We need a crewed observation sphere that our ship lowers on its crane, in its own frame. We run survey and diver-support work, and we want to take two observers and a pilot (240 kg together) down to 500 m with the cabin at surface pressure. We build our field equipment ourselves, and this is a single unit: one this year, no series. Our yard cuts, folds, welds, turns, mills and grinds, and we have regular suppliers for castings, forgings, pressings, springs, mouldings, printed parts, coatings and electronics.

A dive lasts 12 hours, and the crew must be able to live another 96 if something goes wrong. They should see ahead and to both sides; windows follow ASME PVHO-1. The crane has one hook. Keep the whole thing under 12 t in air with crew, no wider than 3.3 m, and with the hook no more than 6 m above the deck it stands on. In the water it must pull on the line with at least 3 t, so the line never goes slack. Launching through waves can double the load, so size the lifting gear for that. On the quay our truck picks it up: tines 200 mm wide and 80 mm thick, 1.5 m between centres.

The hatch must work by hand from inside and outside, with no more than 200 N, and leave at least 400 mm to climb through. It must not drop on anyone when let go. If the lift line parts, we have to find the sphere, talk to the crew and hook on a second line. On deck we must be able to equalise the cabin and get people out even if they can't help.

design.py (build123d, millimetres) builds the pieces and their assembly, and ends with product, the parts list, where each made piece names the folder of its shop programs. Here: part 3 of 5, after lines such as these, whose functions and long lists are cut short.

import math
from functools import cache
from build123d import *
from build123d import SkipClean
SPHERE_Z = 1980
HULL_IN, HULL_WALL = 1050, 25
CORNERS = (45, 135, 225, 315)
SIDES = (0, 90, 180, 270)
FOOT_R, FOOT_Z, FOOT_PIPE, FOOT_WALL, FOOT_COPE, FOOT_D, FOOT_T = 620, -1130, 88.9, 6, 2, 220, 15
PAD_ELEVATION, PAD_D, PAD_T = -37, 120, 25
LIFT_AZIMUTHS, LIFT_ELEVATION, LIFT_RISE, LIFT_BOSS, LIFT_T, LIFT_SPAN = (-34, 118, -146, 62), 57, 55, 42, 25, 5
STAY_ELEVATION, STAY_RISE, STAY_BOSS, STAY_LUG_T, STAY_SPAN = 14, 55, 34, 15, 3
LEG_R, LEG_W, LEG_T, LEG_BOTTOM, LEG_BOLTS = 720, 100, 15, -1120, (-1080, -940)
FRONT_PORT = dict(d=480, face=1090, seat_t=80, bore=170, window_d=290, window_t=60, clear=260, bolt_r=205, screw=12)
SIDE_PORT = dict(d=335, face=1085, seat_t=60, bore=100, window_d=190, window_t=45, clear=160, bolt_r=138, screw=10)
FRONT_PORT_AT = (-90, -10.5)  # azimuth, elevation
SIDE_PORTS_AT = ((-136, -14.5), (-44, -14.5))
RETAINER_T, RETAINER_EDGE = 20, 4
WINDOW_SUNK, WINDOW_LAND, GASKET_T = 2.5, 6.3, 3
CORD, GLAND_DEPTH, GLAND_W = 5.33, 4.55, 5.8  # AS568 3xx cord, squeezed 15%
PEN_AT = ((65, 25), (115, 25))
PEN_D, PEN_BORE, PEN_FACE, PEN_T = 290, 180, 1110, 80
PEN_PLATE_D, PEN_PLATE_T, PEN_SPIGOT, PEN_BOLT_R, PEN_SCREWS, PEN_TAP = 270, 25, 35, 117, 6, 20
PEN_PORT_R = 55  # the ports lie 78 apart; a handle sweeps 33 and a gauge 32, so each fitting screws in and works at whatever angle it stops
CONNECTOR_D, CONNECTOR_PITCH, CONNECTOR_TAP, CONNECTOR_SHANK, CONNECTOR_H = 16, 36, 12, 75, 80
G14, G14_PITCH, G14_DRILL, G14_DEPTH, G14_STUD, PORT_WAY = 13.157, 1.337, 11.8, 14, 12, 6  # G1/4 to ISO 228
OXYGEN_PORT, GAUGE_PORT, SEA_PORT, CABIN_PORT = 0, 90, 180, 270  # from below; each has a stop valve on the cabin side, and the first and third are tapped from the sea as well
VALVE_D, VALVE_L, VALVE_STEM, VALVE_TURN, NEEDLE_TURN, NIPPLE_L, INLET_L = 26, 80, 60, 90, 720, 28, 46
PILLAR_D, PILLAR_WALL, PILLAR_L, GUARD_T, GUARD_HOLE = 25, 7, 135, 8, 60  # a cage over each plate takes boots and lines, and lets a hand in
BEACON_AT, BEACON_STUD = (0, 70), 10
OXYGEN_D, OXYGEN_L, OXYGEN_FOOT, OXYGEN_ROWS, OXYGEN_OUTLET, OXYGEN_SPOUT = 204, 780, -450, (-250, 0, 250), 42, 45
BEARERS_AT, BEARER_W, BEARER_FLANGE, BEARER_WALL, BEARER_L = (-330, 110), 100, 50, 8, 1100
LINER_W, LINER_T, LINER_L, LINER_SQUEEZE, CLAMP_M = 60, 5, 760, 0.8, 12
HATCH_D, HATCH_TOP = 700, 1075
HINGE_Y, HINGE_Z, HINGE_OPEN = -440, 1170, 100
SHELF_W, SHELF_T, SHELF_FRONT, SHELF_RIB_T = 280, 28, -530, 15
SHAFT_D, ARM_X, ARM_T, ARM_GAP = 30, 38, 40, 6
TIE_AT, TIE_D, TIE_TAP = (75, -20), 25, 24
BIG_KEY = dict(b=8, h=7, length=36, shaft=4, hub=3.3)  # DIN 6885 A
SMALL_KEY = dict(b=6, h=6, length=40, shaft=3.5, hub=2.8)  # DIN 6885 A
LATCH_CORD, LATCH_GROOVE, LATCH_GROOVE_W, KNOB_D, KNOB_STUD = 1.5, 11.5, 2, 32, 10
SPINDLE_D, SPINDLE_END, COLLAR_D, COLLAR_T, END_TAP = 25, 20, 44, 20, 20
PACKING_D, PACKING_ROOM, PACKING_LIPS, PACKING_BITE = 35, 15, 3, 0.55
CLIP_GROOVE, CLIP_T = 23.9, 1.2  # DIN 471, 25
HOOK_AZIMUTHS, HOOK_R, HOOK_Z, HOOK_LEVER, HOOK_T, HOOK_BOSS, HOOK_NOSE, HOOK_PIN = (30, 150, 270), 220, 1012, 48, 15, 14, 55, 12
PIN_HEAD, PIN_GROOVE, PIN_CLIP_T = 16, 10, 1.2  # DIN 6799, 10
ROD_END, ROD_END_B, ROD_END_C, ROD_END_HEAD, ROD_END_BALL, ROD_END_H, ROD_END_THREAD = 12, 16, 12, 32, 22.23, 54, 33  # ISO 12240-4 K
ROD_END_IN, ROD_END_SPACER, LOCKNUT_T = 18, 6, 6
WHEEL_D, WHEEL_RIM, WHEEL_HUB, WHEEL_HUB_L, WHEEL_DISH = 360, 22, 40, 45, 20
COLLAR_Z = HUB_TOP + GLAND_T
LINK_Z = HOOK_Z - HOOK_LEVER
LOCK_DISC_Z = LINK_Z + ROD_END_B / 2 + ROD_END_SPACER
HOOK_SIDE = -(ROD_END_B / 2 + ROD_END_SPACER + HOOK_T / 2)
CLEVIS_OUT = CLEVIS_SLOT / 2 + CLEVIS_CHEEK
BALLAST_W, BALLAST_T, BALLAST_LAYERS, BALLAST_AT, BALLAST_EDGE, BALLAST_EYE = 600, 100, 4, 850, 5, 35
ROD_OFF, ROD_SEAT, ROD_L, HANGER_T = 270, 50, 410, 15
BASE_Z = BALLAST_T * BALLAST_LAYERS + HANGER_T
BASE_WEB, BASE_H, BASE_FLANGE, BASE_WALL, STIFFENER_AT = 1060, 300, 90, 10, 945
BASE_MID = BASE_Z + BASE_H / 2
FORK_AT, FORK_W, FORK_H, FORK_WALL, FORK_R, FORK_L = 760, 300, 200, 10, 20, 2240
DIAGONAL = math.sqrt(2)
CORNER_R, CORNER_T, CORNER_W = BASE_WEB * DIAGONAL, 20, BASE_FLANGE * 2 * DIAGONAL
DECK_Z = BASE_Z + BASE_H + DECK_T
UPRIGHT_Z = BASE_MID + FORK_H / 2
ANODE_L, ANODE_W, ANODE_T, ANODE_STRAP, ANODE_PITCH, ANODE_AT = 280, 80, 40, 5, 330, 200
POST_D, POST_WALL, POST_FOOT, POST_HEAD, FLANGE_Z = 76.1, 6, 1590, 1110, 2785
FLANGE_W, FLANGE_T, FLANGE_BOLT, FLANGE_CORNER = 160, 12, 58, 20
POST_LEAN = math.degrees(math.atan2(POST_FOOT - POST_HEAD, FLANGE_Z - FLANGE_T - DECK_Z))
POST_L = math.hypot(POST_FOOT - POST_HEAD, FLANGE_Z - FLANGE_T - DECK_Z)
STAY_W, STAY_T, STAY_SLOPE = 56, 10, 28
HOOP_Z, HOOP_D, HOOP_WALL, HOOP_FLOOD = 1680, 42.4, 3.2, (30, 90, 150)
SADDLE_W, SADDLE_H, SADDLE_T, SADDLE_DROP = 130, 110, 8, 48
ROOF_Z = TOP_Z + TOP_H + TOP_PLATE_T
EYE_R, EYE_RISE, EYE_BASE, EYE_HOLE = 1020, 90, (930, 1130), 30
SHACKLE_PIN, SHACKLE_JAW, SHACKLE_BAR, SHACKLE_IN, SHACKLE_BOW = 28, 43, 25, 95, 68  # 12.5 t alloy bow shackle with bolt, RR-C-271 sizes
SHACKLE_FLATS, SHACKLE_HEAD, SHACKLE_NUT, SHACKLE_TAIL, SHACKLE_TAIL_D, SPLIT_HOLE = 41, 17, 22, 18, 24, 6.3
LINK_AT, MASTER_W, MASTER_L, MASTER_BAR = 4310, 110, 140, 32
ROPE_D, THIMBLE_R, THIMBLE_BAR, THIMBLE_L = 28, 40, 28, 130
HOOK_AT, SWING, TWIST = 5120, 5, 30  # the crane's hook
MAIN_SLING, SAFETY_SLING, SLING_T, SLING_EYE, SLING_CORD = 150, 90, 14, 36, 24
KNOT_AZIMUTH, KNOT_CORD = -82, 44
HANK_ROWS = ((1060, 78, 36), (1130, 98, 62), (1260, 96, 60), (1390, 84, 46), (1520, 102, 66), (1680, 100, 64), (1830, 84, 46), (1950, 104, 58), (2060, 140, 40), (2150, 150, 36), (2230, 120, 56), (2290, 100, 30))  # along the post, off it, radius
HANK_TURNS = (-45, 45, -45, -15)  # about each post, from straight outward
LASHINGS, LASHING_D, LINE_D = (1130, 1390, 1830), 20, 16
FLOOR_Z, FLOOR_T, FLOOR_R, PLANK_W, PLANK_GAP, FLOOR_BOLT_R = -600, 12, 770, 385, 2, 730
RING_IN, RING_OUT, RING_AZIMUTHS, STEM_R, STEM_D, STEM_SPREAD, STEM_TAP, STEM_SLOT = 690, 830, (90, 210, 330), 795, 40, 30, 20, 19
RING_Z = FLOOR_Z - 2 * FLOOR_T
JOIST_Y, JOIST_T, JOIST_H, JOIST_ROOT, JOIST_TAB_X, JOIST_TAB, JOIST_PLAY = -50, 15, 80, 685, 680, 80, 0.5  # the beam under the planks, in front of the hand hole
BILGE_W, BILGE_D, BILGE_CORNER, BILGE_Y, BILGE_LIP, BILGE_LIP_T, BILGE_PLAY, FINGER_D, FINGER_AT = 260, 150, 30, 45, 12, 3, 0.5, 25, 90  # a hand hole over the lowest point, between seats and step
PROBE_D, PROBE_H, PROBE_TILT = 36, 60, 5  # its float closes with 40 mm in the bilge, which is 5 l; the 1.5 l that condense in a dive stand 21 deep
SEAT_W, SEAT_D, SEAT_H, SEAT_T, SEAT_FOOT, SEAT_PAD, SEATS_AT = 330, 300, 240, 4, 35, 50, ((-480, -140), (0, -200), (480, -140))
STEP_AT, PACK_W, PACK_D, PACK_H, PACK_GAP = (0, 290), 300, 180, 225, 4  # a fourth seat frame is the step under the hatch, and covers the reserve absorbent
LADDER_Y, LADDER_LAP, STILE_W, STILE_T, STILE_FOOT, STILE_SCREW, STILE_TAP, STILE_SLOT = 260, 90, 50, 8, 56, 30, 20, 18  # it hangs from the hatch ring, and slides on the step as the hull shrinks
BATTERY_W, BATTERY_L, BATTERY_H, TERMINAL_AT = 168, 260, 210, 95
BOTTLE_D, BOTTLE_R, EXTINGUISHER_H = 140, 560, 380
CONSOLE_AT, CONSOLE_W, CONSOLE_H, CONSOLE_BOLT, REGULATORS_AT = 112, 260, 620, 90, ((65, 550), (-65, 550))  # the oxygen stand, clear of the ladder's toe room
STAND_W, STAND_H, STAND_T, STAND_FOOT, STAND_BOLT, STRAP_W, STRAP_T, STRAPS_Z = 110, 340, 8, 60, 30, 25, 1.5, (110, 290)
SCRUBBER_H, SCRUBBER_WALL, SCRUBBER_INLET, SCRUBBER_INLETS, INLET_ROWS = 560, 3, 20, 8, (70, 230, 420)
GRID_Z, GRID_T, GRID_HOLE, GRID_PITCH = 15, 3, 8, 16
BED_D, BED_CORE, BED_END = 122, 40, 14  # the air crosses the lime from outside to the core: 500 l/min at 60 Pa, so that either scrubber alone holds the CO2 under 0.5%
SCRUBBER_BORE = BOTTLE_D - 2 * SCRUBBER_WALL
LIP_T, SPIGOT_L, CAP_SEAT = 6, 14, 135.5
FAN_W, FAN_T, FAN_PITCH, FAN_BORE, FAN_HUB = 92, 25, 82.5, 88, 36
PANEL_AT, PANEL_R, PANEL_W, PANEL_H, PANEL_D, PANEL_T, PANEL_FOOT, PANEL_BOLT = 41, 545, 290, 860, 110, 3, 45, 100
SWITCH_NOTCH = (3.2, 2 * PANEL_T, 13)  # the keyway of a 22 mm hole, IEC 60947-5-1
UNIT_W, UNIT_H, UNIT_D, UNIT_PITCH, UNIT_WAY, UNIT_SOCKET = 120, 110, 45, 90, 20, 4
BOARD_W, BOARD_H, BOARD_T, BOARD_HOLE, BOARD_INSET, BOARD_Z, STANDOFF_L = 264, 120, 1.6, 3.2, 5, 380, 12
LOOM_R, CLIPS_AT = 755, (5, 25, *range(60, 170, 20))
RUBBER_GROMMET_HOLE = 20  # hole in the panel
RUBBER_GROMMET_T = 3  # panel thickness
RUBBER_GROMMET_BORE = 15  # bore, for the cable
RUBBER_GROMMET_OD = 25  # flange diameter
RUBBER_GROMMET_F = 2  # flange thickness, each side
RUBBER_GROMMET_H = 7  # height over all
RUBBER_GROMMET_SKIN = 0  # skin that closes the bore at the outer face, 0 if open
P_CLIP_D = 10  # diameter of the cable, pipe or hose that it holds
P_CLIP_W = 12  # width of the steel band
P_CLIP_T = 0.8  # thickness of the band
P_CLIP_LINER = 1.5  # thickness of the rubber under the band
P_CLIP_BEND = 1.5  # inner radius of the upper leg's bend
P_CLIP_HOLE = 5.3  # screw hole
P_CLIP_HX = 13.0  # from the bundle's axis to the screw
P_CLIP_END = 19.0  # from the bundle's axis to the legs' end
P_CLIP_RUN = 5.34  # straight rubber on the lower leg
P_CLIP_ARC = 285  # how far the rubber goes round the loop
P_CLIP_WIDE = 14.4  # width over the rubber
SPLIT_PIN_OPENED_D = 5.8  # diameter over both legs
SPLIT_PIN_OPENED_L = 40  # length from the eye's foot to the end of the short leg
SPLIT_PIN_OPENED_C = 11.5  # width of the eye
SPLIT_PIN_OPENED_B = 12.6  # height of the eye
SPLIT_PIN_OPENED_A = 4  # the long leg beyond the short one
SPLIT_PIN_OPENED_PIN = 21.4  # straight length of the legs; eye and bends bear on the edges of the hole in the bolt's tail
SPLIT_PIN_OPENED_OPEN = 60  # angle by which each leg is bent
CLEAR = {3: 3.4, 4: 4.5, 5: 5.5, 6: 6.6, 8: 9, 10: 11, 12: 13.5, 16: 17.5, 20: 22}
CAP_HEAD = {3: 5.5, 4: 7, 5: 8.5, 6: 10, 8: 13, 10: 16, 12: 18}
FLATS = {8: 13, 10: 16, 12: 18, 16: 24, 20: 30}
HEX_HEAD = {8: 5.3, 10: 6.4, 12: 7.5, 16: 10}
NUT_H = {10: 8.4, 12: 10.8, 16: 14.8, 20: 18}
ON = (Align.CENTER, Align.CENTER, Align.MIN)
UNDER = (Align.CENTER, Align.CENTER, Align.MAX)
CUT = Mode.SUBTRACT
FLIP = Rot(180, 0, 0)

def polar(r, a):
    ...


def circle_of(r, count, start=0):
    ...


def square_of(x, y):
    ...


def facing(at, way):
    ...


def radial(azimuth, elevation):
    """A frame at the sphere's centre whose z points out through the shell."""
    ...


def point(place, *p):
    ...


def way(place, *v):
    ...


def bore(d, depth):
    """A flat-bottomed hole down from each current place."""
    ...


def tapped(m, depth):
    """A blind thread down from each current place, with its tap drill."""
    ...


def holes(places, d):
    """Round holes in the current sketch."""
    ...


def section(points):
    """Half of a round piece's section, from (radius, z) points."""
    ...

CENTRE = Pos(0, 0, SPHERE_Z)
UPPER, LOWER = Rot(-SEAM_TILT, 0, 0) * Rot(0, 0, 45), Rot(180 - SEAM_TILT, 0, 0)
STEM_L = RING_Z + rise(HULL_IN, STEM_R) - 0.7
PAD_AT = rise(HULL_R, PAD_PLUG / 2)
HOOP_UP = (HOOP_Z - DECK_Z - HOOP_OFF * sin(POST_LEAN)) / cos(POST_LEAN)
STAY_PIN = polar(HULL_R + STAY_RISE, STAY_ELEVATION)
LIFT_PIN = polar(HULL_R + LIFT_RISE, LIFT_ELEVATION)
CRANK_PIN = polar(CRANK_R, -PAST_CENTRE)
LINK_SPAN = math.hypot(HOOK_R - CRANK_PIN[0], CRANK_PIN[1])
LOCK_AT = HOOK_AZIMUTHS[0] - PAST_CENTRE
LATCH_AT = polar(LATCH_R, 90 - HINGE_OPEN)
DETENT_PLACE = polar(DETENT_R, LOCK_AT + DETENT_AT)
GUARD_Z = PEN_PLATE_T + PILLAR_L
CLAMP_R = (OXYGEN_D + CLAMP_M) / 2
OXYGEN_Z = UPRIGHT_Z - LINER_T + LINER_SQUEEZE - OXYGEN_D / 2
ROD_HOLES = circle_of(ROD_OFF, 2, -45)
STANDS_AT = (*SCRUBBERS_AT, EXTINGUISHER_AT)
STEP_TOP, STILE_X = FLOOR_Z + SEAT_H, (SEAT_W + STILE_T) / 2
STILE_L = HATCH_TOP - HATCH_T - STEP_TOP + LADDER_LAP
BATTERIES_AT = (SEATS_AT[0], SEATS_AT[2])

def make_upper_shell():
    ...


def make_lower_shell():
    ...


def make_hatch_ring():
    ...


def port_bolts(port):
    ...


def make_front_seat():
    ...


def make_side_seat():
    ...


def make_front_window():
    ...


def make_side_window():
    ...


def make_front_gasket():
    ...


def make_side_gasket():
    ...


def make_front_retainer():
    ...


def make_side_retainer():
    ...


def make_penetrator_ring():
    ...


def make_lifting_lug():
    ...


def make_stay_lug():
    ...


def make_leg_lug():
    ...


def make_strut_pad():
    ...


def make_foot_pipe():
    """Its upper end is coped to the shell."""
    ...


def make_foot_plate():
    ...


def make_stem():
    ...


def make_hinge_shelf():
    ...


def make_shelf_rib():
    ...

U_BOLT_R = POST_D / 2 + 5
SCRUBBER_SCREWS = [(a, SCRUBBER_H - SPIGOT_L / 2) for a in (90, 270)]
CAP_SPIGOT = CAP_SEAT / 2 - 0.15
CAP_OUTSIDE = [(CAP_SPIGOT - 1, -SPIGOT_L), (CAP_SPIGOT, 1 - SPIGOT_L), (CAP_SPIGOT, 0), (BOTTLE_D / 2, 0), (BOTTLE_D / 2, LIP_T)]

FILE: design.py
FAN_HOLES = square_of(FAN_PITCH / 2, FAN_PITCH / 2)


def make_scrubber_cap():
    with BuildPart() as cap:
        revolve(section([(FAN_BORE / 2, LIP_T), (FAN_BORE / 2, -SPIGOT_L), *CAP_OUTSIDE]), Axis.Z)
        with Locations(*[(*p, LIP_T) for p in FAN_HOLES]):
            tapped(4, 12)
        with Locations(*[facing((*polar(CAP_SPIGOT, a), z - SCRUBBER_H), polar(1, a)) for a, z in SCRUBBER_SCREWS]):
            tapped(5, 16)
    return cap.part


# Bought parts


@cache
def cap_screw(m, length):
    with BuildPart() as screw:
        Cylinder(CAP_HEAD[m] / 2, m, align=ON)
        Cylinder(m / 2, length, align=UNDER)
        with BuildSketch(Plane.XY.offset(m)):
            RegularPolygon(0.4 * m, 6, major_radius=False)
        extrude(amount=-0.55 * m, mode=CUT)
    return screw.part


@cache
def hex_bolt(m, length):
    with BuildPart() as bolt:
        with BuildSketch():
            RegularPolygon(FLATS[m] / 2, 6, major_radius=False)
        extrude(amount=HEX_HEAD[m])
        Cylinder(m / 2, length, align=UNDER)
    return bolt.part


@cache
def threaded_rod(m, length):
    with BuildPart() as rod:
        Cylinder(m / 2, length, align=UNDER)
    return rod.part


@cache
def nut(m, height=None):
    with BuildPart() as hexagon:
        with BuildSketch():
            RegularPolygon(FLATS[m] / 2, 6, major_radius=False)
            Circle(m / 2, mode=CUT)
        extrude(amount=height or NUT_H[m])
    return hexagon.part


@cache
def lock_nut(m):
    """With a nylon insert."""
    with BuildPart() as locking:
        add(nut(m))
        with BuildSketch(Plane.XY.offset(NUT_H[m])):
            Circle(0.45 * FLATS[m])
            Circle(m / 2, mode=CUT)
        extrude(amount=0.3 * m)
    return locking.part


@cache
def sleeve(inside, outside, length):
    with BuildPart() as ring:
        with BuildSketch():
            Circle(outside / 2)
            if inside:
                Circle(inside / 2, mode=CUT)
        extrude(amount=length)
    return ring.part


@cache
def o_ring(r, cord=CORD):
    with BuildPart() as ring:
        Torus(r, cord / 2)
    return ring.part


def parallel_key(key):
    with BuildPart() as bar:
        with BuildSketch():
            SlotOverall(key["length"], key["b"])
        extrude(amount=key["h"])
    return bar.part


def open_clip(groove, outside, t, gap):
    with BuildPart() as clip:
        with BuildSketch():
            Circle(outside / 2)
            Circle(groove / 2, mode=CUT)
            Rectangle(gap, outside, align=(Align.CENTER, Align.MAX), mode=CUT)
        extrude(amount=t)
    return clip.part


def make_packing():
    """A set of V-rings with their lips toward the sea, drawn into the spindle and the chamber."""
    pitch = PACKING_ROOM / (PACKING_LIPS + 1)
    lips = [(bite, pitch * (k + up)) for k in range(PACKING_LIPS) for bite, up in ((0, 0.5), (PACKING_BITE, 1.3))]
    side = [(-0.1, 0), *lips, (-0.1, PACKING_ROOM)]
    with BuildPart() as packing:
        revolve(section([*[(PACKING_D / 2 + bite, z) for bite, z in side], *[(SPINDLE_D / 2 - bite, z) for bite, z in side[::-1]]]), Axis.Z)
    return packing.part


def make_handwheel():
    rim_r, rim_z = (WHEEL_D - WHEEL_RIM) / 2, WHEEL_HUB_L + WHEEL_DISH
    root = Vector(WHEEL_HUB / 3, 0, WHEEL_HUB_L - WHEEL_RIM / 2)
    spoke = Vector(rim_r, 0, rim_z) - root
    with SkipClean(), BuildPart() as wheel:
        Cylinder(WHEEL_HUB / 2, WHEEL_HUB_L, align=ON)
        with Locations((0, 0, rim_z)):
            Torus(rim_r, WHEEL_RIM / 2)
        with Locations(*[Rot(0, 0, a) * facing(root, spoke) for a in (60, 180, 300)]):
            Cylinder(WHEEL_RIM / 3, spoke.length, align=ON)
        with BuildSketch():
            Circle(SPINDLE_END / 2)
            Rectangle(SPINDLE_END / 2 + SMALL_KEY["hub"], SMALL_KEY["b"], align=(Align.MIN, Align.CENTER))
        extrude(amount=WHEEL_HUB_L, mode=CUT)
    return wheel.part


def make_rod_end_eye():
    """The ball's bore runs along y, the stud points to -z."""
    with BuildPart() as eye:
        Cylinder(ROD_END_HEAD / 2, ROD_END_C, rotation=(90, 0, 0))
        with Locations((0, 0, -ROD_END_BALL / 2 - 1)):
            Cylinder(ROD_END / 2, ROD_END_H - ROD_END_BALL / 2 - 1, align=UNDER)
        with Locations(*[facing((0, s * ROD_END_C / 2, 0), (0, s, 0)) for s in (-1, 1)]):
            bore(ROD_END_BALL + 2, 0.45)
        Sphere(ROD_END_BALL / 2 + 0.03, rotation=(90, 0, 0), mode=CUT)
    return eye.part


def make_rod_end_ball():
    with BuildPart() as ball:
        Sphere(ROD_END_BALL / 2, rotation=(90, 0, 0))
        Box(2 * ROD_END_BALL, ROD_END_B, 2 * ROD_END_BALL, mode=Mode.INTERSECT)
        Cylinder(ROD_END / 2, ROD_END_B, rotation=(90, 0, 0), mode=CUT)
    return ball.part


def make_latch_knob():
    with BuildPart() as knob:
        with Locations((0, 0, KNOB_D / 2 - 3)):
            Sphere(KNOB_D / 2)
        split(bisect_by=Plane.XY)
        Cylinder(3, KNOB_STUD, align=UNDER)
    return knob.part


def make_connector():
    """Flanged bulkhead connector with its face seal and the mated plug."""
    with BuildPart() as connector:
        with BuildSketch():
            SlotOverall(CONNECTOR_PITCH + 16, 30, rotation=90)
            holes([(0, s * CONNECTOR_PITCH / 2) for s in (-1, 1)], CLEAR[6])
        extrude(amount=10)
        shank = [(0, -CONNECTOR_SHANK), (CONNECTOR_D / 2 - 0.05, -CONNECTOR_SHANK), (CONNECTOR_D / 2 - 0.05, 5)]
        revolve(section([*shank, (11, 5), (11, 30), (12.5, 30), (12.5, 60), (7, CONNECTOR_H), (0, CONNECTOR_H)]), Axis.Z)
    return connector.part


def port_fitting(profile):
    """A round fitting on a G1/4 stud with a captive seal, from (radius, z) points above its seat."""
    with BuildPart() as fitting:
        revolve(section([(0, -G14_STUD), (G14 / 2, -G14_STUD), (G14 / 2, 0), *profile, (0, profile[-1][1])]), Axis.Z)
    return fitting.part


def make_depth_gauge():
    return port_fitting([(10, 0), (10, 30), (30, 30), (30, 56), (31.5, 56), (31.5, 62), (28, 62), (28, 60)])


def make_depth_sensor():
    return port_fitting([(11, 0), (11, 70), (6, 74), (6, 90)])


def make_relief_valve():
    return port_fitting([(11, 0), (11, 10), (14, 10), (14, 42), (10, 46)])


def make_flow_fuse():
    return port_fitting([(10, 0), (10, 36), (8, 40)])


def make_oxygen_inlet():
    return port_fitting([(11, 0), (11, INLET_L - 14), (8, INLET_L - 14), (8, INLET_L)])


def make_hose_nipple():
    return port_fitting([(10, 0), (10, NIPPLE_L - 14), (8, NIPPLE_L - 14), (8, NIPPLE_L)])


def beacon(d, length):
    """A potted acoustic unit on a stud."""
    with BuildPart() as unit:
        Cylinder(d / 2, length, align=ON)
        fillet(unit.edges().group_by(Axis.Z)[-1], d / 4)
        Cylinder(BEACON_STUD / 2, GUARD_T, align=UNDER)
    return unit.part


def make_blanking_plug():
    with BuildPart() as plug:
        add(port_fitting([(10, 0), (10, 4)]))
        with Locations((0, 0, 4)):
            Box(6, 34, 14, align=ON)  # wings, for the bare hand
    return plug.part


def make_valve_body():
    """Male at the foot, female at the head; the stem stands out toward -x."""
    with BuildPart() as valve:
        add(port_fitting([(10, 0), (10, 12), (VALVE_D / 2, 12), (VALVE_D / 2, VALVE_L)]))
        Hole(PORT_WAY / 2)
        with Locations((0, 0, VALVE_L)):
            bore(G14, G14_DEPTH)
        with Locations(facing((-VALVE_D / 2, 0, VALVE_STEM), (-1, 0, 0))):
            bore(8, 8)
        with Locations(facing((-7.1, 0, VALVE_STEM), (-1, 0, 0))):
            bore(10.2, 2.1)
    return valve.part


def valve_stem():
    """Added to the current part, about the valve's axis."""
    with Locations(facing((-5, 0, 0), (-1, 0, 0))):
        Cylinder(3.98, 12, align=ON)
        Cylinder(5, 2, align=ON)  # the collar keeps the stem from blowing out


def make_valve_handle():
    """About the middle of the ball, and shut: it lies across the bore."""
    with BuildPart() as handle:
        valve_stem()
        with Locations((-20, 0, 0)):
            Box(6, 40, 14)
    return handle.part


def make_oxygen_knob():
    with BuildPart() as knob:
        valve_stem()
        with Locations(facing((-17, 0, 0), (-1, 0, 0))):
            Cylinder(16, 12, align=ON)
    return knob.part


def make_cartridge():
    """Soda lime between two perforated walls. The core is shut below and opens to the fan; the top rim seals it from the air outside the bed."""
    top = SCRUBBER_H - SPIGOT_L - GRID_Z - GRID_T
    with BuildPart() as cartridge:
        Cylinder(BED_D / 2, top, align=ON)
        with Locations((0, 0, top)):
            Cylinder(SCRUBBER_BORE / 2 - 0.2, BED_END, align=UNDER)
            bore(BED_CORE, top - BED_END)
    return cartridge.part


def make_anode():
    with BuildPart() as anode:
        with BuildSketch():
            SlotOverall(ANODE_PITCH + 40, 40)
            holes([(s * ANODE_PITCH / 2, 0) for s in (-1, 1)], CLEAR[10])
        extrude(amount=ANODE_STRAP)
        with BuildSketch():
            RectangleRounded(ANODE_L, ANODE_W, ANODE_W / 4)
        extrude(amount=ANODE_T, taper=12)
    return anode.part


def round_bar(path, d):
    """A round bar along a wire, added to the current part."""
    sweep(Plane(origin=path @ 0, z_dir=path % 0) * Face(Wire.make_circle(d / 2)), path=path)


U_BOLT_LEG, CLAMP_LEG = POST_D / 2 + SADDLE_T + 15, OXYGEN_D / 2 + LINER_T + BEARER_WALL + 20


def u_bolt(r, leg, m):
    """Round the axis y; the legs point to +z."""
    with BuildPart() as bolt:
        with BuildLine(Plane.XZ) as path:
            Line((-r, leg), (-r, 0))
            CenterArc((0, 0), r, 180, 180)
            Line((r, 0), (r, leg))
        round_bar(path.wire(), m)
    return bolt.part


def make_u_bolt():
    return u_bolt(U_BOLT_R, U_BOLT_LEG, 10)


def make_bottle_clamp():
    return u_bolt(CLAMP_R, CLAMP_LEG, CLAMP_M)


SHACKLE_CROWN = SHACKLE_PIN / 2 + SHACKLE_IN + SHACKLE_BAR / 2
SHACKLE_OUT = SHACKLE_JAW / 2 + SHACKLE_BAR + 2


def make_shackle_bow():
    """The pin lies along x, the crown is up along z."""
    r, ear = (SHACKLE_BOW + SHACKLE_BAR) / 2, SHACKLE_JAW / 2 + SHACKLE_BAR / 2 + 1
    with BuildPart() as bow:
        with BuildLine(Plane.XZ) as path:
            crown = CenterArc((0, SHACKLE_CROWN - r), r, -10, 200)
            for end, s in ((0, 1), (1, -1)):
                Line(crown @ end, crown @ end - (crown % end) * s * 55)
        round_bar(path.wire(), SHACKLE_BAR)
        with Locations(*[facing((s * ear, 0, 0), (1, 0, 0)) for s in (-1, 1)]):
            Cylinder(SHACKLE_PIN + 2, SHACKLE_BAR + 2)
        Cylinder(SHACKLE_PIN / 2, 3 * SHACKLE_OUT, rotation=(0, 90, 0), mode=CUT)
        with Locations(*[facing((s * SHACKLE_OUT, 0, 0), (s, 0, 0)) for s in (-1, 1)]):
            Cylinder(SHACKLE_PIN * 0.9, SHACKLE_BAR, align=ON, mode=CUT)
    return bow.part


SPLIT_X = -SHACKLE_OUT - SHACKLE_NUT - SPLIT_PIN_OPENED_C / 2 - 1


def make_shackle_pin():
    """A bolt with its head toward +x; the tail beyond its nut is drilled for a split pin."""
    with BuildPart() as pin:
        with BuildSketch(Plane.YZ.offset(SHACKLE_OUT)):
            RegularPolygon(SHACKLE_FLATS / 2, 6, major_radius=False)
        extrude(amount=SHACKLE_HEAD)
        with Locations(facing((SHACKLE_OUT, 0, 0), (1, 0, 0))):
            Cylinder(SHACKLE_PIN / 2, 2 * SHACKLE_OUT + SHACKLE_NUT, align=UNDER)
            Cylinder(SHACKLE_TAIL_D / 2, 2 * SHACKLE_OUT + SHACKLE_NUT + SHACKLE_TAIL, align=UNDER)
        with Locations((SPLIT_X, 0, 0)):
            Cylinder(SPLIT_HOLE / 2, SHACKLE_PIN, mode=CUT)
    return pin.part


def make_shackle_nut():
    with BuildPart() as hexagon:
        with BuildSketch():
            RegularPolygon(SHACKLE_FLATS / 2, 6, major_radius=False)
            Circle(SHACKLE_PIN / 2, mode=CUT)
        extrude(amount=SHACKLE_NUT)
    return hexagon.part


def make_split_pin_opened_pin():
    gap = 0.01 * SPLIT_PIN_OPENED_D  # half the play between the legs
    r = (SPLIT_PIN_OPENED_C - SPLIT_PIN_OPENED_D) / 2 + gap  # inside of the eye
    h = SPLIT_PIN_OPENED_B - SPLIT_PIN_OPENED_C / 2  # its centre
    r_foot = (h * h + gap * gap - r * r) / (2 * (r - gap))
    x, z = (r_foot + gap) * r / (r_foot + r), r_foot * h / (r_foot + r)
    with BuildPart() as pin:
        for side, length in ((1, SPLIT_PIN_OPENED_L + SPLIT_PIN_OPENED_A), (-1, SPLIT_PIN_OPENED_L)):
            with BuildSketch() as section:  # half-round wire, the flat inside
                Circle(SPLIT_PIN_OPENED_D / 2)
                with Locations((side * (gap - SPLIT_PIN_OPENED_D), 0)):
                    Rectangle(2 * SPLIT_PIN_OPENED_D, 2 * SPLIT_PIN_OPENED_D, mode=Mode.SUBTRACT)
            bend, turn = SPLIT_PIN_OPENED_D, math.radians(SPLIT_PIN_OPENED_OPEN)
            x_bent, z_bent = side * (gap + bend - bend * math.cos(turn)), -SPLIT_PIN_OPENED_PIN - bend * math.sin(turn)
            tail = length - SPLIT_PIN_OPENED_PIN - bend * turn
            with BuildLine(Plane.XZ) as leg:
                Line((side * gap, 0), (side * gap, -SPLIT_PIN_OPENED_PIN))
                TangentArc((side * gap, -SPLIT_PIN_OPENED_PIN), (x_bent, z_bent), tangent=(0, -1))
                Line((x_bent, z_bent), (x_bent + side * tail * math.sin(turn), z_bent - tail * math.cos(turn)))
            sweep(section.sketch, path=leg.line)
        with BuildLine(Plane.XZ) as eye_line:
            foot = TangentArc((-gap, 0), (-x, z), tangent=(0, 1))
            eye = TangentArc((-x, z), (x, z), tangent=foot % 1)
            TangentArc((x, z), (gap, 0), tangent=eye % 1)
        sweep(section.sketch, path=eye_line.line)
    return pin.part


BRIDLE_APEX = LINK_AT - MASTER_L / 2 - MASTER_BAR / 2
BRIDLE_SLOPE = math.degrees(math.atan2(BRIDLE_APEX - ROOF_Z - EYE_RISE, EYE_R))
BRIDLE_L = math.hypot(BRIDLE_APEX - ROOF_Z - EYE_RISE, EYE_R) - (EYE_HOLE - SHACKLE_PIN) / 2 - SHACKLE_CROWN


def thimble_eye():
    """A rope's eye round a shackle's bow, which lies along y through the origin; the rope leaves toward +x."""
    centre = THIMBLE_R - THIMBLE_BAR / 2 - SHACKLE_BAR / 2 - 0.5
    open_by = math.degrees(math.acos(THIMBLE_R / (THIMBLE_L - centre)))
    with BuildPart() as eye:
        with BuildLine(Plane.XZ) as path:
            back = CenterArc((centre, 0), THIMBLE_R, open_by, 360 - 2 * open_by)
            for end in (0, 1):
                Line(back @ end, back @ end + (Vector(THIMBLE_L, 0) - back @ end) * 0.62)
        round_bar(path.wire(), THIMBLE_BAR)
        with Locations(facing((THIMBLE_L - 44, 0, 0), (1, 0, 0))):
            Cone(THIMBLE_BAR + 4, ROPE_D / 2 + 3, 80, align=ON)  # the ferrule
    return eye.part


def make_bridle():
    """Four wire-rope legs with thimble eyes on a master link; its origin is where the legs meet."""
    eye = thimble_eye()
    with BuildPart() as leg:
        with Locations(Pos(BRIDLE_L, 0, 0) * Rot(0, 180, 0)):
            add(eye)
        with Locations((THIMBLE_R, 0, 0)):
            add(eye)  # the upper eye, drawn fast to the link
        with Locations(facing((THIMBLE_R + THIMBLE_L, 0, 0), (1, 0, 0))):
            Cylinder(ROPE_D / 2, BRIDLE_L - THIMBLE_R - 2 * THIMBLE_L, align=ON)
    with BuildPart() as bridle:
        with BuildSketch(Plane.XZ, mode=Mode.PRIVATE) as oblong:
            with Locations((0, (MASTER_L + MASTER_BAR) / 2)):
                SlotOverall(MASTER_L + MASTER_BAR, MASTER_W + MASTER_BAR, rotation=90)
        round_bar(oblong.sketch.wire(), MASTER_BAR)
        with Locations(*[Rot(0, 0, a) * Rot(0, BRIDLE_SLOPE, 0) for a in CORNERS]):
            add(leg.part)
    return bridle.part


def webbing_sling(length, width, twist):
    """Along z between the centres of its two eyes. The upper eye hangs on a hook along x; the lower one is turned by twist."""
    neck = SLING_EYE + SLING_CORD / 4
    with BuildPart() as sling:
        for z, w, t in ((neck, SLING_CORD * 0.7, SLING_CORD * 0.7), (neck + 50, width, SLING_T), (length - neck - 300, width, SLING_T), (length - neck, SLING_CORD * 0.7, SLING_CORD * 0.7)):
            with BuildSketch(Plane.XY.offset(z)):
                RectangleRounded(w, t, SLING_T / 3)
        loft(ruled=True)
        with Locations(Rot(0, 0, twist) * Rot(0, 90, 0), Pos(0, 0, length) * Rot(0, 90, 0)):
            Torus(SLING_EYE, SLING_CORD / 2)
    return sling.part


def make_line_hank():
    """A hank of handling line along a post, which is z; it lies on the +x side."""
    with BuildPart() as hank:
        for k, (z, off, r) in enumerate(HANK_ROWS):
            with BuildSketch(Plane.XY.offset(z)):
                with BuildLine():
                    valleys = circle_of(0.78 * r, 6, 22 * k)
                    for a, crest, b in zip(valleys, circle_of(r, 6, 22 * k + 30), valleys[1:] + valleys[:1]):
                        ThreePointArc(*[(off + x, y) for x, y in (a, crest, b)])
                make_face()
        loft(ruled=True)
        Cylinder(POST_D / 2, POST_L, align=ON, mode=CUT)
    return hank.part


def make_lashing(z):
    """Two turns of cord round a post and its hank."""
    off, r = next(row[1:] for row in HANK_ROWS if row[0] == z)
    slope = math.degrees(math.asin((r - POST_D / 2) / off))
    with BuildPart() as lashing:
        with BuildLine() as path:
            post = CenterArc((0, 0), (POST_D + LASHING_D) / 2, 90 + slope, 180 - 2 * slope)
            hank = CenterArc((off, 0), r + LASHING_D / 2, -90 - slope, 180 + 2 * slope)
            Line(post @ 1, hank @ 0)
            Line(hank @ 1, post @ 0)
        with BuildSketch(Plane.XZ):
            with Locations((-(POST_D + LASHING_D) / 2, 0)):
                SlotOverall(1.8 * LASHING_D, LASHING_D, rotation=90)
        sweep(path=path.line)
    return lashing.part


def make_knot():
    """Yellow rope knotted round the hoop, which runs along x."""
    with BuildPart() as knot:
        for x, z, r, lean in ((0, 15, 42, 12), (4, -25, 40, -14), (6, -68, 32, 16), (10, -112, 36, -12), (16, -156, 38, 14), (10, -198, 24, -10)):
            with Locations(Pos(x, 0, z) * Rot(lean / 2, lean, 0)):
                Torus(r, KNOT_CORD / 2 + 2)
        with Locations((8, 0, 28)):
            Cylinder(KNOT_CORD / 2 + 6, 235, align=UNDER)
        Cylinder(HOOP_D / 2, 4 * HOOP_D, rotation=(0, 90, 0), mode=CUT)
    return knot.part


def rounded_box(w, d, h, r):
    with BuildPart() as box:
        Box(w, d, h, align=ON)
        fillet(box.edges().filter_by(Axis.Z) + box.edges().group_by(Axis.Z)[-1], r)
    return box.part


def make_battery():
    with BuildPart() as battery:
        add(rounded_box(BATTERY_W, BATTERY_L, BATTERY_H, 5))
        with Locations(*[(s * BATTERY_W / 4, TERMINAL_AT, BATTERY_H) for s in (-1, 1)]):
            Cylinder(9, 14, align=ON)
    return battery.part


def pressure_bottle(d, height):
    """With its valve on the neck."""
    with BuildPart() as bottle:
        r = d / 2
        with BuildSketch(Plane.XZ) as half:
            Rectangle(r, height, align=(Align.MIN, Align.MIN))
            fillet(half.vertices().group_by(Axis.X)[-1].sort_by(Axis.Y)[-1], r - 18)
            Rectangle(16, height + 70, align=(Align.MIN, Align.MIN))
        revolve(axis=Axis.Z)
    return bottle


def make_oxygen_bottle():
    with BuildPart() as bottle:
        add(pressure_bottle(OXYGEN_D, OXYGEN_L).part)
        with Locations((0, 0, OXYGEN_L + 70)):
            Cylinder(26, 18, align=ON)  # handwheel
        with Locations(facing((0, 0, OXYGEN_L + OXYGEN_OUTLET), (0, 1, 0))):
            Cylinder(11, 2 * OXYGEN_SPOUT)  # an outlet with its restrictor to the rear, a filling port to the front
    return bottle.part


def make_extinguisher():
    with BuildPart() as bottle:
        add(pressure_bottle(BOTTLE_D, EXTINGUISHER_H).part)
        with Locations(*[Pos(-35, 0, EXTINGUISHER_H + z) * Rot(0, lean, 0) for z, lean in ((45, -8), (76, 14))]):
            Box(110, 22, 10)  # handle and lever
    return bottle.part


def make_bottle_strap():
    """Round a bottle and the back of its stand, with its buckle."""
    def outline(out):
        r, back, half = BOTTLE_D / 2 + out, BOTTLE_D / 2 + STAND_T + out, STAND_W / 2 + out
        leave = math.degrees(math.atan2(half, back - STAND_T - 2 * out) + math.acos(r / math.hypot(half, back - STAND_T - 2 * out)))
        with BuildSketch(mode=Mode.PRIVATE) as loop:
            with BuildLine():
                arc = CenterArc((0, 0), r, leave, 360 - 2 * leave)
                Polyline(arc @ 1, (back - STAND_T - 2 * out, -half), (back, -half), (back, half), (back - STAND_T - 2 * out, half), arc @ 0)
            make_face()
        return loop.sketch

    with BuildPart() as strap:
        extrude(outline(STRAP_T), STRAP_W)
        with Locations((-BOTTLE_D / 2 - 4, 0, 0)):
            Box(8, 30, STRAP_W, align=ON)
        extrude(outline(0), STRAP_W, mode=CUT)
    return strap.part

def make_fan_frame():
    """It blows toward +z."""
    with BuildPart() as frame:
        with BuildSketch():
            RectangleRounded(FAN_W, FAN_W, 4)
            Circle(FAN_BORE / 2, mode=CUT)
            holes(FAN_HOLES, 4.3)
        extrude(amount=FAN_T)
        with BuildSketch(Plane.XY.offset(FAN_T)):
            for r in (35, 27):
                Circle(r + 1)
                Circle(r - 1, mode=CUT)
            Circle(FAN_HUB / 2)
            Rectangle(FAN_W - 2, 3)
            Rectangle(3, FAN_W - 2)
        extrude(amount=-3)
        with Locations((0, 0, FAN_T)):
            Cylinder(5, FAN_T - 7, align=UNDER)
    return frame.part


def make_fan_rotor():
    with BuildPart() as rotor:
        with Locations((0, 0, 2)):
            Cylinder(FAN_HUB / 2, FAN_T - 5.2, align=ON)
        with Locations(*[Rot(0, 0, 360 * k / 7) * Pos(FAN_BORE / 4 + 6, 0, FAN_T / 2 - 1) * Rot(50, 0, 0) for k in range(7)]):
            Box(FAN_BORE / 2 - 16, 20, 1.2)
        with Locations((0, 0, FAN_T)):
            bore(10.06, FAN_T - 6.9)
    return rotor.part


def panel_operator(head):
    """The front of a 22 mm panel unit (IEC 60947-5-1), from the (radius, z) points of its head."""
    with BuildPart() as operator:
        revolve(section([(0, -14), (11, -14), (11, 0), *head, (0, head[-1][1])]), Axis.Z)
        Box(SWITCH_NOTCH[0] - 0.2, SWITCH_NOTCH[2] - 0.3, PANEL_T - 0.2, align=(Align.CENTER, Align.MIN, Align.MAX))
    return operator.part


def make_stop_head():
    """A collar stands round the mushroom, so that an elbow can't press it."""
    return panel_operator([(24, 0), (29, 44), (27, 44), (22.5, 4), (14.5, 4), (14.5, 11), (9, 11), (9, 20), (20, 22), (20, 33), (14, 39)])


def make_alarm_lens():
    return panel_operator([(14.5, 0), (14.5, 8), (12, 8), (12, 16), (9, 19)])


def make_charge_socket():
    return panel_operator([(14.5, 0), (14.5, 4), (12, 4), (12, 10), (14, 10), (14, 20)])


def make_fuse_cap():
    return panel_operator([(14.5, 0), (14.5, 4), (10, 4), (9, 16)])


def make_isolator_knob():
    with BuildPart() as knob:
        add(panel_operator([(24, 0), (24, 5), (14.5, 5), (14.5, 12)]))
        with Locations((0, 0, 12)):
            Box(10, 34, 15, align=ON)
    return knob.part


CONTACT_DEPTH = 47


def make_contact_block():
    """Screwed on from behind the panel; its terminals face backward."""
    with BuildPart() as block:
        with Locations((0, 0, -PANEL_T)):
            Box(30, 38, CONTACT_DEPTH - PANEL_T, align=UNDER)
            bore(22, 13)
    return block.part


def panel_unit(w, h, d, window):
    """An instrument that is screwed to a panel from behind, with a socket in its back."""
    with BuildPart() as unit:
        add(rounded_box(w, h, d, 5))
        with Locations((0, h / 10, d)):
            Box(*window, 2, mode=CUT)
        with Locations(*[facing((s * UNIT_PITCH / 2, 0, 0), (0, 0, -1)) for s in (-1, 1)]):
            bore(4, 10)
        Cylinder(RUBBER_GROMMET_OD / 2 + 1, UNIT_SOCKET, align=ON, mode=CUT)
    return unit.part


def make_regulator():
    """Its hose comes in from above."""
    with BuildPart() as unit:
        add(rounded_box(UNIT_W, UNIT_H, UNIT_D, 5))
        with Locations((-22, 18, UNIT_D)):
            Cylinder(26, 14, align=ON)  # contents gauge
        with Locations((-22, -32, UNIT_D)):
            Cylinder(13, 18, align=ON)  # flow knob
        with Locations((32, 0, UNIT_D)):
            Box(20, 90, 16, align=ON)  # flow meter
        with Locations(facing((0, UNIT_H / 2, UNIT_D / 2), (0, 1, 0))):
            Cylinder(8, NIPPLE_L, align=ON)
        with Locations(*[facing((s * UNIT_PITCH / 2, 0, 0), (0, 0, -1)) for s in (-1, 1)]):
            bore(4, 10)
    return unit.part


def make_rubber_grommet_grommet():
    with BuildPart() as grommet:
        with Locations((0, 0, RUBBER_GROMMET_F / 2), (0, 0, -RUBBER_GROMMET_T - RUBBER_GROMMET_F / 2)):
            Cylinder(RUBBER_GROMMET_OD / 2, RUBBER_GROMMET_F)
        fillet(grommet.edges(), 0.4 * RUBBER_GROMMET_F)
        with Locations((0, 0, -RUBBER_GROMMET_T / 2)):
            Cylinder(RUBBER_GROMMET_HOLE / 2, RUBBER_GROMMET_T)  # the groove that the panel sits in
        with Locations((0, 0, RUBBER_GROMMET_F - RUBBER_GROMMET_SKIN)):
            Cylinder(RUBBER_GROMMET_BORE / 2, RUBBER_GROMMET_H - RUBBER_GROMMET_SKIN, align=(Align.CENTER, Align.CENTER, Align.MAX), mode=Mode.SUBTRACT)
        rims = grommet.edges().filter_by(GeomType.CIRCLE).filter_by(lambda e: abs(e.radius - RUBBER_GROMMET_BORE / 2) < 0.01).sort_by(Axis.Z)
        fillet(rims[:1] if RUBBER_GROMMET_SKIN else rims, 0.2 * RUBBER_GROMMET_F)
    return grommet.part


def make_p_clip_band():
    r, b = P_CLIP_D / 2 + P_CLIP_LINER + P_CLIP_T / 2, P_CLIP_BEND + P_CLIP_T / 2  # to the middle of the band: the loop, the upper leg's bend
    zl, zu = r + P_CLIP_T / 2, 1.5 * P_CLIP_T + 0.2
    fall = math.asin((zl - zu - b) / (r + b))
    xb = (r + b) * math.cos(fall)
    deg = math.degrees(fall)
    with BuildPart() as band:
        with BuildLine(Plane.XZ) as path:
            Line((P_CLIP_END, P_CLIP_T / 2), (0, P_CLIP_T / 2))
            CenterArc((0, zl), r, -90, -270 - deg)
            CenterArc((xb, zu + b), b, 180 - deg, 90 + deg)
            Line((xb, zu), (P_CLIP_END, zu))
        with BuildSketch(Plane(origin=(P_CLIP_END, 0, P_CLIP_T / 2), x_dir=(0, 1, 0), z_dir=(-1, 0, 0))):
            Rectangle(P_CLIP_W, P_CLIP_T)
        sweep(path=path.line)
        with Locations((P_CLIP_HX, 0)):
            Cylinder(P_CLIP_HOLE / 2, 10, mode=Mode.SUBTRACT)
        fillet(band.edges().filter_by(Axis.Z).group_by(Axis.X)[-1], 0.4 * P_CLIP_W)  # the legs' rounded ends
    return band.part


def make_p_clip_liner():
    r = P_CLIP_D / 2 + P_CLIP_LINER  # the band's inside
    zl = r + P_CLIP_T
    with BuildPart() as liner:
        with BuildSketch(Plane.YZ) as channel:  # a channel that grips the band's edges
            with Locations((0, (P_CLIP_T + P_CLIP_LINER - 0.8) / 2)):
                Rectangle(P_CLIP_WIDE, P_CLIP_T + P_CLIP_LINER + 0.8)
            with Locations((0, P_CLIP_T / 2)):
                Rectangle(P_CLIP_W + 0.1, P_CLIP_T + 0.1, mode=Mode.SUBTRACT)
            with Locations((0, -0.5)):
                Rectangle(P_CLIP_W - 4, 1.2, mode=Mode.SUBTRACT)
        extrude(amount=P_CLIP_RUN)
        revolve(channel.sketch, axis=Axis((0, 0, zl), (0, 1, 0)), revolution_arc=P_CLIP_ARC)
        split(bisect_by=Plane.XY)  # the screw presses the lips flat on the face below
    return liner.part


def in_meridian(azimuth, t, side=0):
    """Stands a flat piece of thickness t in the meridian plane at that azimuth, with its middle off it by side."""
    return Rot(0, 0, azimuth) * Pos(0, side + t / 2, 0) * Rot(90, 0, 0)


def outward(azimuth, r, z):
    """A frame whose z points away from the upright axis, with y up."""
    return Rot(0, 0, azimuth) * Pos(r, 0, z) * Location(Plane.YZ)


def g14_port(plate, azimuth, sea=False):
    """A frame on a port of a penetrator plate: z points away from the plate, and -x away from its middle."""
    return plate * Rot(0, 0, azimuth) * (Pos(PEN_PORT_R, 0, PEN_PLATE_T) if sea else Pos(PEN_PORT_R, 0, -PEN_SPIGOT) * FLIP) * Rot(0, 0, 180)


# Places on the hull
front_port = CENTRE * radial(*FRONT_PORT_AT) * Pos(0, 0, FRONT_PORT["face"])
side_ports = [CENTRE * radial(*at) * Pos(0, 0, SIDE_PORT["face"]) for at in SIDE_PORTS_AT]
penetrators = [CENTRE * radial(*at) * Pos(0, 0, PEN_FACE) for at in PEN_AT]
hull_valves = [g14_port(plate, a) for plate in penetrators for a in (GAUGE_PORT, CABIN_PORT, SEA_PORT)]
gauges = [hull_valves[k] * Pos(0, 0, VALVE_L) for k in (0, 3)]
sensor, relief = hull_valves[1] * Pos(0, 0, VALVE_L), g14_port(penetrators[0], SEA_PORT, True)
equalisers = [hull_valves[4] * Pos(0, 0, VALVE_L), g14_port(penetrators[1], SEA_PORT, True)]  # the crew's, and the deck's for a rescue
# As set for a dive, each way from the sea into the cabin is shut twice: the relief line by its poppet and hull valve 3, the crew's vent by hull valve 5 and its own valve,
# the deck's vent by its plug and its valve. Hull valve 6 stays open, so that the deck can reach a crew that cannot help; the flow fuse behind it passes air, and shuts on a jet of water.
VALVES = {"valve": 0, "rescue valve": 0, **{f"hull valve {k}": 0 if k in (3, 5) else VALVE_TURN for k in range(1, 7)}}
NEEDLES = {"main oxygen": NEEDLE_TURN, "reserve oxygen": 0}
oxygen_valves, oxygen_inlets = ([g14_port(plate, OXYGEN_PORT, sea) for plate in penetrators] for sea in (False, True))
nipples = [place * Pos(0, 0, VALVE_L) for place in oxygen_valves]
guards = [place * Pos(0, 0, GUARD_Z) for place in penetrators]
beacons = [place * Pos(*BEACON_AT, GUARD_T) for place in guards]
handles = [place * Pos(0, 0, VALVE_STEM) * Rot(-turn, 0, 0) for place, turn in zip(equalisers + hull_valves, VALVES.values())]
pads = [CENTRE * radial(a, PAD_ELEVATION) for a in CORNERS]
feet = [CENTRE * Rot(0, 0, a) * Pos(FOOT_R, 0, FOOT_Z) for a in SIDES]
stems = [CENTRE * Rot(0, 0, a + s * STEM_SPREAD) * Pos(STEM_R, 0, RING_Z) for a in RING_AZIMUTHS for s in (-1, 1)]
outer_side = [1 if a in (45, 225) else -1 for a in CORNERS]  # the side of each diagonal that looks to the front or the rear
legs = [Rot(0, 0, a) * Location(Plane(origin=(LEG_R, s * LEG_T / 2, 0), x_dir=(0, 0, 1), z_dir=(0, s, 0))) for a, s in zip(CORNERS, outer_side)]
leg_bolts = [leg * Pos(SPHERE_Z + z, 0, 0) for leg in legs for z in LEG_BOLTS]
stay_bolts = [CENTRE * in_meridian(a, STAY_T) * Pos(*STAY_PIN) for a in CORNERS]

# Places on the hatch
hinge = CENTRE * Pos(0, HINGE_Y, HINGE_Z)
hinge_sides = [hinge * Location(Plane(origin=(0, 0, 0), x_dir=(0, s, 0), z_dir=(s, 0, 0))) for s in (1, -1)]  # z runs outward along the shaft, y is up
arms = [hinge_sides[0] * Pos(0, 0, x) for x in (ARM_X, -ARM_X - ARM_T)]
shaft = hinge_sides[0] * Rot(0, 0, 90)
latch = arms[0] * Pos(*LATCH_AT) * FLIP
tie_screws = [hinge_sides[0] * Pos(*TIE_AT) * turn * Pos(0, 0, ARM_X + ARM_T) for turn in (Location(), FLIP)]
spindle = CENTRE * Rot(0, 0, LOCK_AT)
detent = CENTRE * Pos(*DETENT_PLACE)
wheels = [spindle * Pos(0, 0, COLLAR_Z + COLLAR_T), spindle * Pos(0, 0, LOCK_DISC_Z) * FLIP]
hook_frames = [CENTRE * Rot(0, 0, a) for a in HOOK_AZIMUTHS]
hooks = [frame * Pos(HOOK_R, HOOK_SIDE + HOOK_T / 2, HOOK_Z) * Rot(90, 0, 0) for frame in hook_frames]
hook_pins = [hook * Pos(0, 0, HOOK_T / 2 + CLEVIS_OUT) * FLIP for hook in hooks]
cranks = [frame * Pos(*CRANK_PIN, LINK_Z) * FLIP for frame in hook_frames]
hook_studs = [hook * Pos(0, -HOOK_LEVER, -ROD_END_SPACER - ROD_END_B / 2) * FLIP for hook in hooks]
links = [frame * Location(Plane(origin=(*CRANK_PIN, LINK_Z), x_dir=(0, 0, 1), z_dir=(HOOK_R - CRANK_PIN[0], -CRANK_PIN[1], 0))) for frame in hook_frames]
crank_eyes = [link * Rot(0, 0, 90) * Rot(0, 180, 0) for link in links]
hook_eyes = [link * Pos(0, 0, LINK_SPAN) for link in links]

# Places on the frame
stacks = [Pos(*polar(BALLAST_AT * DIAGONAL, a)) * Rot(0, 0, 45) for a in CORNERS]
rods = [stack * Pos(*p) for stack in stacks for p in ROD_HOLES]
rod_tops = [rod * Pos(0, 0, BASE_Z + BASE_WALL * (abs(rod.position.X) > BASE_WEB)) for rod in rods]
hangers = [Rot(0, 0, a) * Pos(0, 0, BASE_Z - HANGER_T / 2) * (Rot(0, 0, 0) if s > 0 else FLIP) * Pos(0, 0, -HANGER_T / 2) for a, s in zip(CORNERS, outer_side)]
forks = [Rot(0, 0, a) * Pos(0, -FORK_AT, BASE_MID) for a in (90, 270)]
anodes = [fork * Pos(s * ANODE_AT, FORK_W / 2, 0) * Rot(-90, 0, 0) for fork in forks for s in (-1, 1)]
bearers = [Pos(x, 0, UPRIGHT_Z) * Rot(0, 0, 90) for x in BEARERS_AT]
bottles = [Pos(OXYGEN_FOOT, y, OXYGEN_Z) * Rot(0, 90, 0) for y in OXYGEN_ROWS]
brackets = [outward(a, CORNER_R + CORNER_T, BASE_MID) for a in CORNERS]
posts = [Rot(0, 0, a) * Pos(POST_FOOT, 0, DECK_Z) * Rot(0, -POST_LEAN, 0) for a in CORNERS]
flanges = [Rot(0, 0, a) * Pos(POST_HEAD, 0, FLANGE_Z) for a in CORNERS]
flange_bolts = [flange * Pos(*p) for flange in flanges for p in square_of(FLANGE_BOLT, FLANGE_BOLT)]
saddles = [post * outward(0, POST_D / 2, HOOP_UP) for post in posts]
hanks = [post * Rot(0, 0, turn) for post, turn in zip(posts, HANK_TURNS)]

# Places of the rigging. A shackle's pin lies against the side of its hole toward the load.
PIN_SHIFT = Pos(0, 0, (EYE_HOLE - SHACKLE_PIN) / 2)
sling_tops = [Vector(x, 0, HOOK_AT) for x in (0, -30, 55)]
lug_pins = [point(CENTRE * Rot(0, 0, a), LIFT_PIN[0], 0, LIFT_PIN[1]) for a in LIFT_AZIMUTHS[:2]]
lug_slopes = [math.degrees(math.atan2(LIFT_PIN[0], HOOK_AT - p.Z)) for p in lug_pins]
shackles = [Rot(0, 0, a) * Pos(EYE_R, 0, ROOF_Z + EYE_RISE) * Rot(0, BRIDLE_SLOPE - 90, 0) * Rot(0, 0, 90) * PIN_SHIFT for a in CORNERS]
shackles += [Pos(p) * Rot(0, 0, a) * Rot(0, -lean, 0) * Rot(0, 0, 90) * PIN_SHIFT for p, a, lean in zip(lug_pins, LIFT_AZIMUTHS, lug_slopes)]
EYE_SLACK = SLING_EYE - SLING_CORD / 2 - 0.5
split_pins = [place * Pos(SPLIT_X, 0, SPLIT_PIN_OPENED_PIN / 2) * Rot(0, 0, 90) for place in shackles]
sling_feet = [Vector(0, 0, LINK_AT + MASTER_L / 2 + EYE_SLACK), *[point(place, 0, 0, SHACKLE_CROWN + EYE_SLACK - SHACKLE_BAR / 2) for place in shackles[4:]]]
slings = [Location(Plane(origin=foot, x_dir=(top - foot).cross(Vector(1, 0, 0)).cross(top - foot), z_dir=top - foot)) for foot, top in zip(sling_feet, sling_tops)]
sling_lengths = [(top - foot).length for foot, top in zip(sling_feet, sling_tops)]
sling_twists = [0, *[math.degrees(math.atan2(*tuple(way(sling.inverse() * place, 1, 0, 0))[1::-1])) for sling, place in zip(slings[1:], shackles[4:])]]

# Places in the cabin
floor = CENTRE * Pos(0, 0, FLOOR_Z)
joist = floor * Pos(0, JOIST_Y, -FLOOR_T)
seats = [floor * Pos(*p) for p in SEATS_AT]
batteries = [floor * Pos(*p) for p in BATTERIES_AT]
stands = [floor * Rot(0, 0, a) * Pos(BOTTLE_R, 0, 0) for a in STANDS_AT]
scrubbers = stands[:-1]
console = floor * Rot(0, 0, CONSOLE_AT) * Pos(BOTTLE_R, 0, 0)
regulators = [console * outward(180, -BOTTLE_D / 2, z) * Pos(y, 0) for y, z in REGULATORS_AT]
bilge_cover = floor * Pos(0, BILGE_Y, -FLOOR_T)
fans = [place * Pos(0, 0, SCRUBBER_H + LIP_T) for place in scrubbers]
pouches = [seats[1] * Pos(x, 0, 0) for x in (-100, 0, 100)]
step = floor * Pos(*STEP_AT)
stiles = [CENTRE * Pos(0, LADDER_Y, STEP_TOP - LADDER_LAP) * Rot(0, 0, a) * Pos(STILE_X, 0, 0) for a in (0, 180)]
stile_heads = [place * Pos(-STILE_SCREW, 0, STILE_L - STILE_T) * FLIP for place in stiles]
stile_slots = [place * outward(0, STILE_T / 2, LADDER_LAP / 2) for place in stiles]
packs = [step * Pos(0, (PACK_D - SEAT_D) / 2 + k * (PACK_D + PACK_GAP), 0) for k in (0, 1)]
clips = [floor * Rot(0, 0, a) * Pos(LOOM_R, 0, 0) * Rot(0, 0, 180) for a in CLIPS_AT]
panel = floor * Rot(0, 0, PANEL_AT) * Pos(PANEL_R, 0, 0) * Rot(0, 0, -90)
face = panel * Rot(90, 0, 0)  # x to the right, y up, z toward the crew
behind = face * Pos(0, BOARD_Z, -PANEL_T) * Rot(0, 180, 0)
board = behind * Pos(0, 0, STANDOFF_L)
lamp = panel * Pos(0, PANEL_D / 2, PANEL_H)
probe = CENTRE * Rot(0, -PROBE_TILT, 0) * Pos(0, 0, 0.2 - HULL_IN)

if __name__ == "__main__":
    stock = cache(lambda make: make())  # each piece is built once
    big_key, small_key, end_washer = parallel_key(BIG_KEY), parallel_key(SMALL_KEY), sleeve(8.4, 32, 3)
    lashings = [make_lashing(z) for z in LASHINGS]
    circlip, e_clip = open_clip(CLIP_GROOVE, CLIP_GROOVE + 7, CLIP_T, 4.2), open_clip(PIN_GROOVE, 2 * PIN_GROOVE, PIN_CLIP_T, 8.3)
    pouch, pack, seat_pad = rounded_box(90, 240, 170, 20), rounded_box(PACK_W, PACK_D, PACK_H, 10), rounded_box(SEAT_W - 20, SEAT_D, SEAT_PAD, 15)
    assembly = Compound(children=[
        CENTRE * LOWER * make_lower_shell(),  # Lower shell-1
        CENTRE * UPPER * make_upper_shell(),  # Upper shell-1
        CENTRE * make_hatch_ring(),  # Hatch ring-1
        front_port * make_front_seat(),  # Front seat-1
        *[place * stock(make_side_seat) for place in side_ports],  # Side seat
        *[place * stock(make_penetrator_ring) for place in penetrators],  # Penetrator ring
        *[CENTRE * in_meridian(a, LIFT_T) * stock(make_lifting_lug) for a in LIFT_AZIMUTHS],  # Lifting lug
        *[CENTRE * in_meridian(a, STAY_LUG_T, (STAY_T + STAY_LUG_T) / 2) * stock(make_stay_lug) for a in CORNERS],  # Stay lug
        *[CENTRE * in_meridian(a, LEG_T) * stock(make_leg_lug) for a in CORNERS],  # Leg lug
        *[place * Pos(0, 0, PAD_AT) * stock(make_strut_pad) for place in pads],  # Strut pad
        *[place * Pos(0, 0, FOOT_T) * stock(make_foot_pipe) for place in feet],  # Foot pipe
        *[place * stock(make_foot_plate) for place in feet],  # Foot plate
        *[place * Pos(0, 0, -STEM_L) * stock(make_stem) for place in stems],  # Stem
        CENTRE * Pos(0, 0, HATCH_TOP - SHELF_T) * make_hinge_shelf(),  # Hinge shelf-1
        CENTRE * in_meridian(-90, SHELF_RIB_T) * make_shelf_rib(),  # Shelf rib-1

        front_port * Pos(0, 0, -WINDOW_SUNK) * make_front_window(),  # Front window-1
        front_port * Pos(0, 0, -GASKET_T - GLAND_W / 2) * o_ring((FRONT_PORT["window_d"] + GLAND_DEPTH) / 2),  # Front window seal-1
        front_port * Pos(0, 0, -GASKET_T) * make_front_gasket(),  # Front gasket-1
        front_port * make_front_retainer(),  # Front retainer-1
        *[front_port * Pos(*p, RETAINER_T / 2) * cap_screw(12, 30) for p in port_bolts(FRONT_PORT)],  # Front port screw
        *[place * Pos(0, 0, -WINDOW_SUNK) * stock(make_side_window) for place in side_ports],  # Side window
        *[place * Pos(0, 0, -GASKET_T - GLAND_W / 2) * o_ring((SIDE_PORT["window_d"] + GLAND_DEPTH) / 2) for place in side_ports],  # Side window seal
        *[place * Pos(0, 0, -GASKET_T) * stock(make_side_gasket) for place in side_ports],  # Side gasket
        *[place * stock(make_side_retainer) for place in side_ports],  # Side retainer
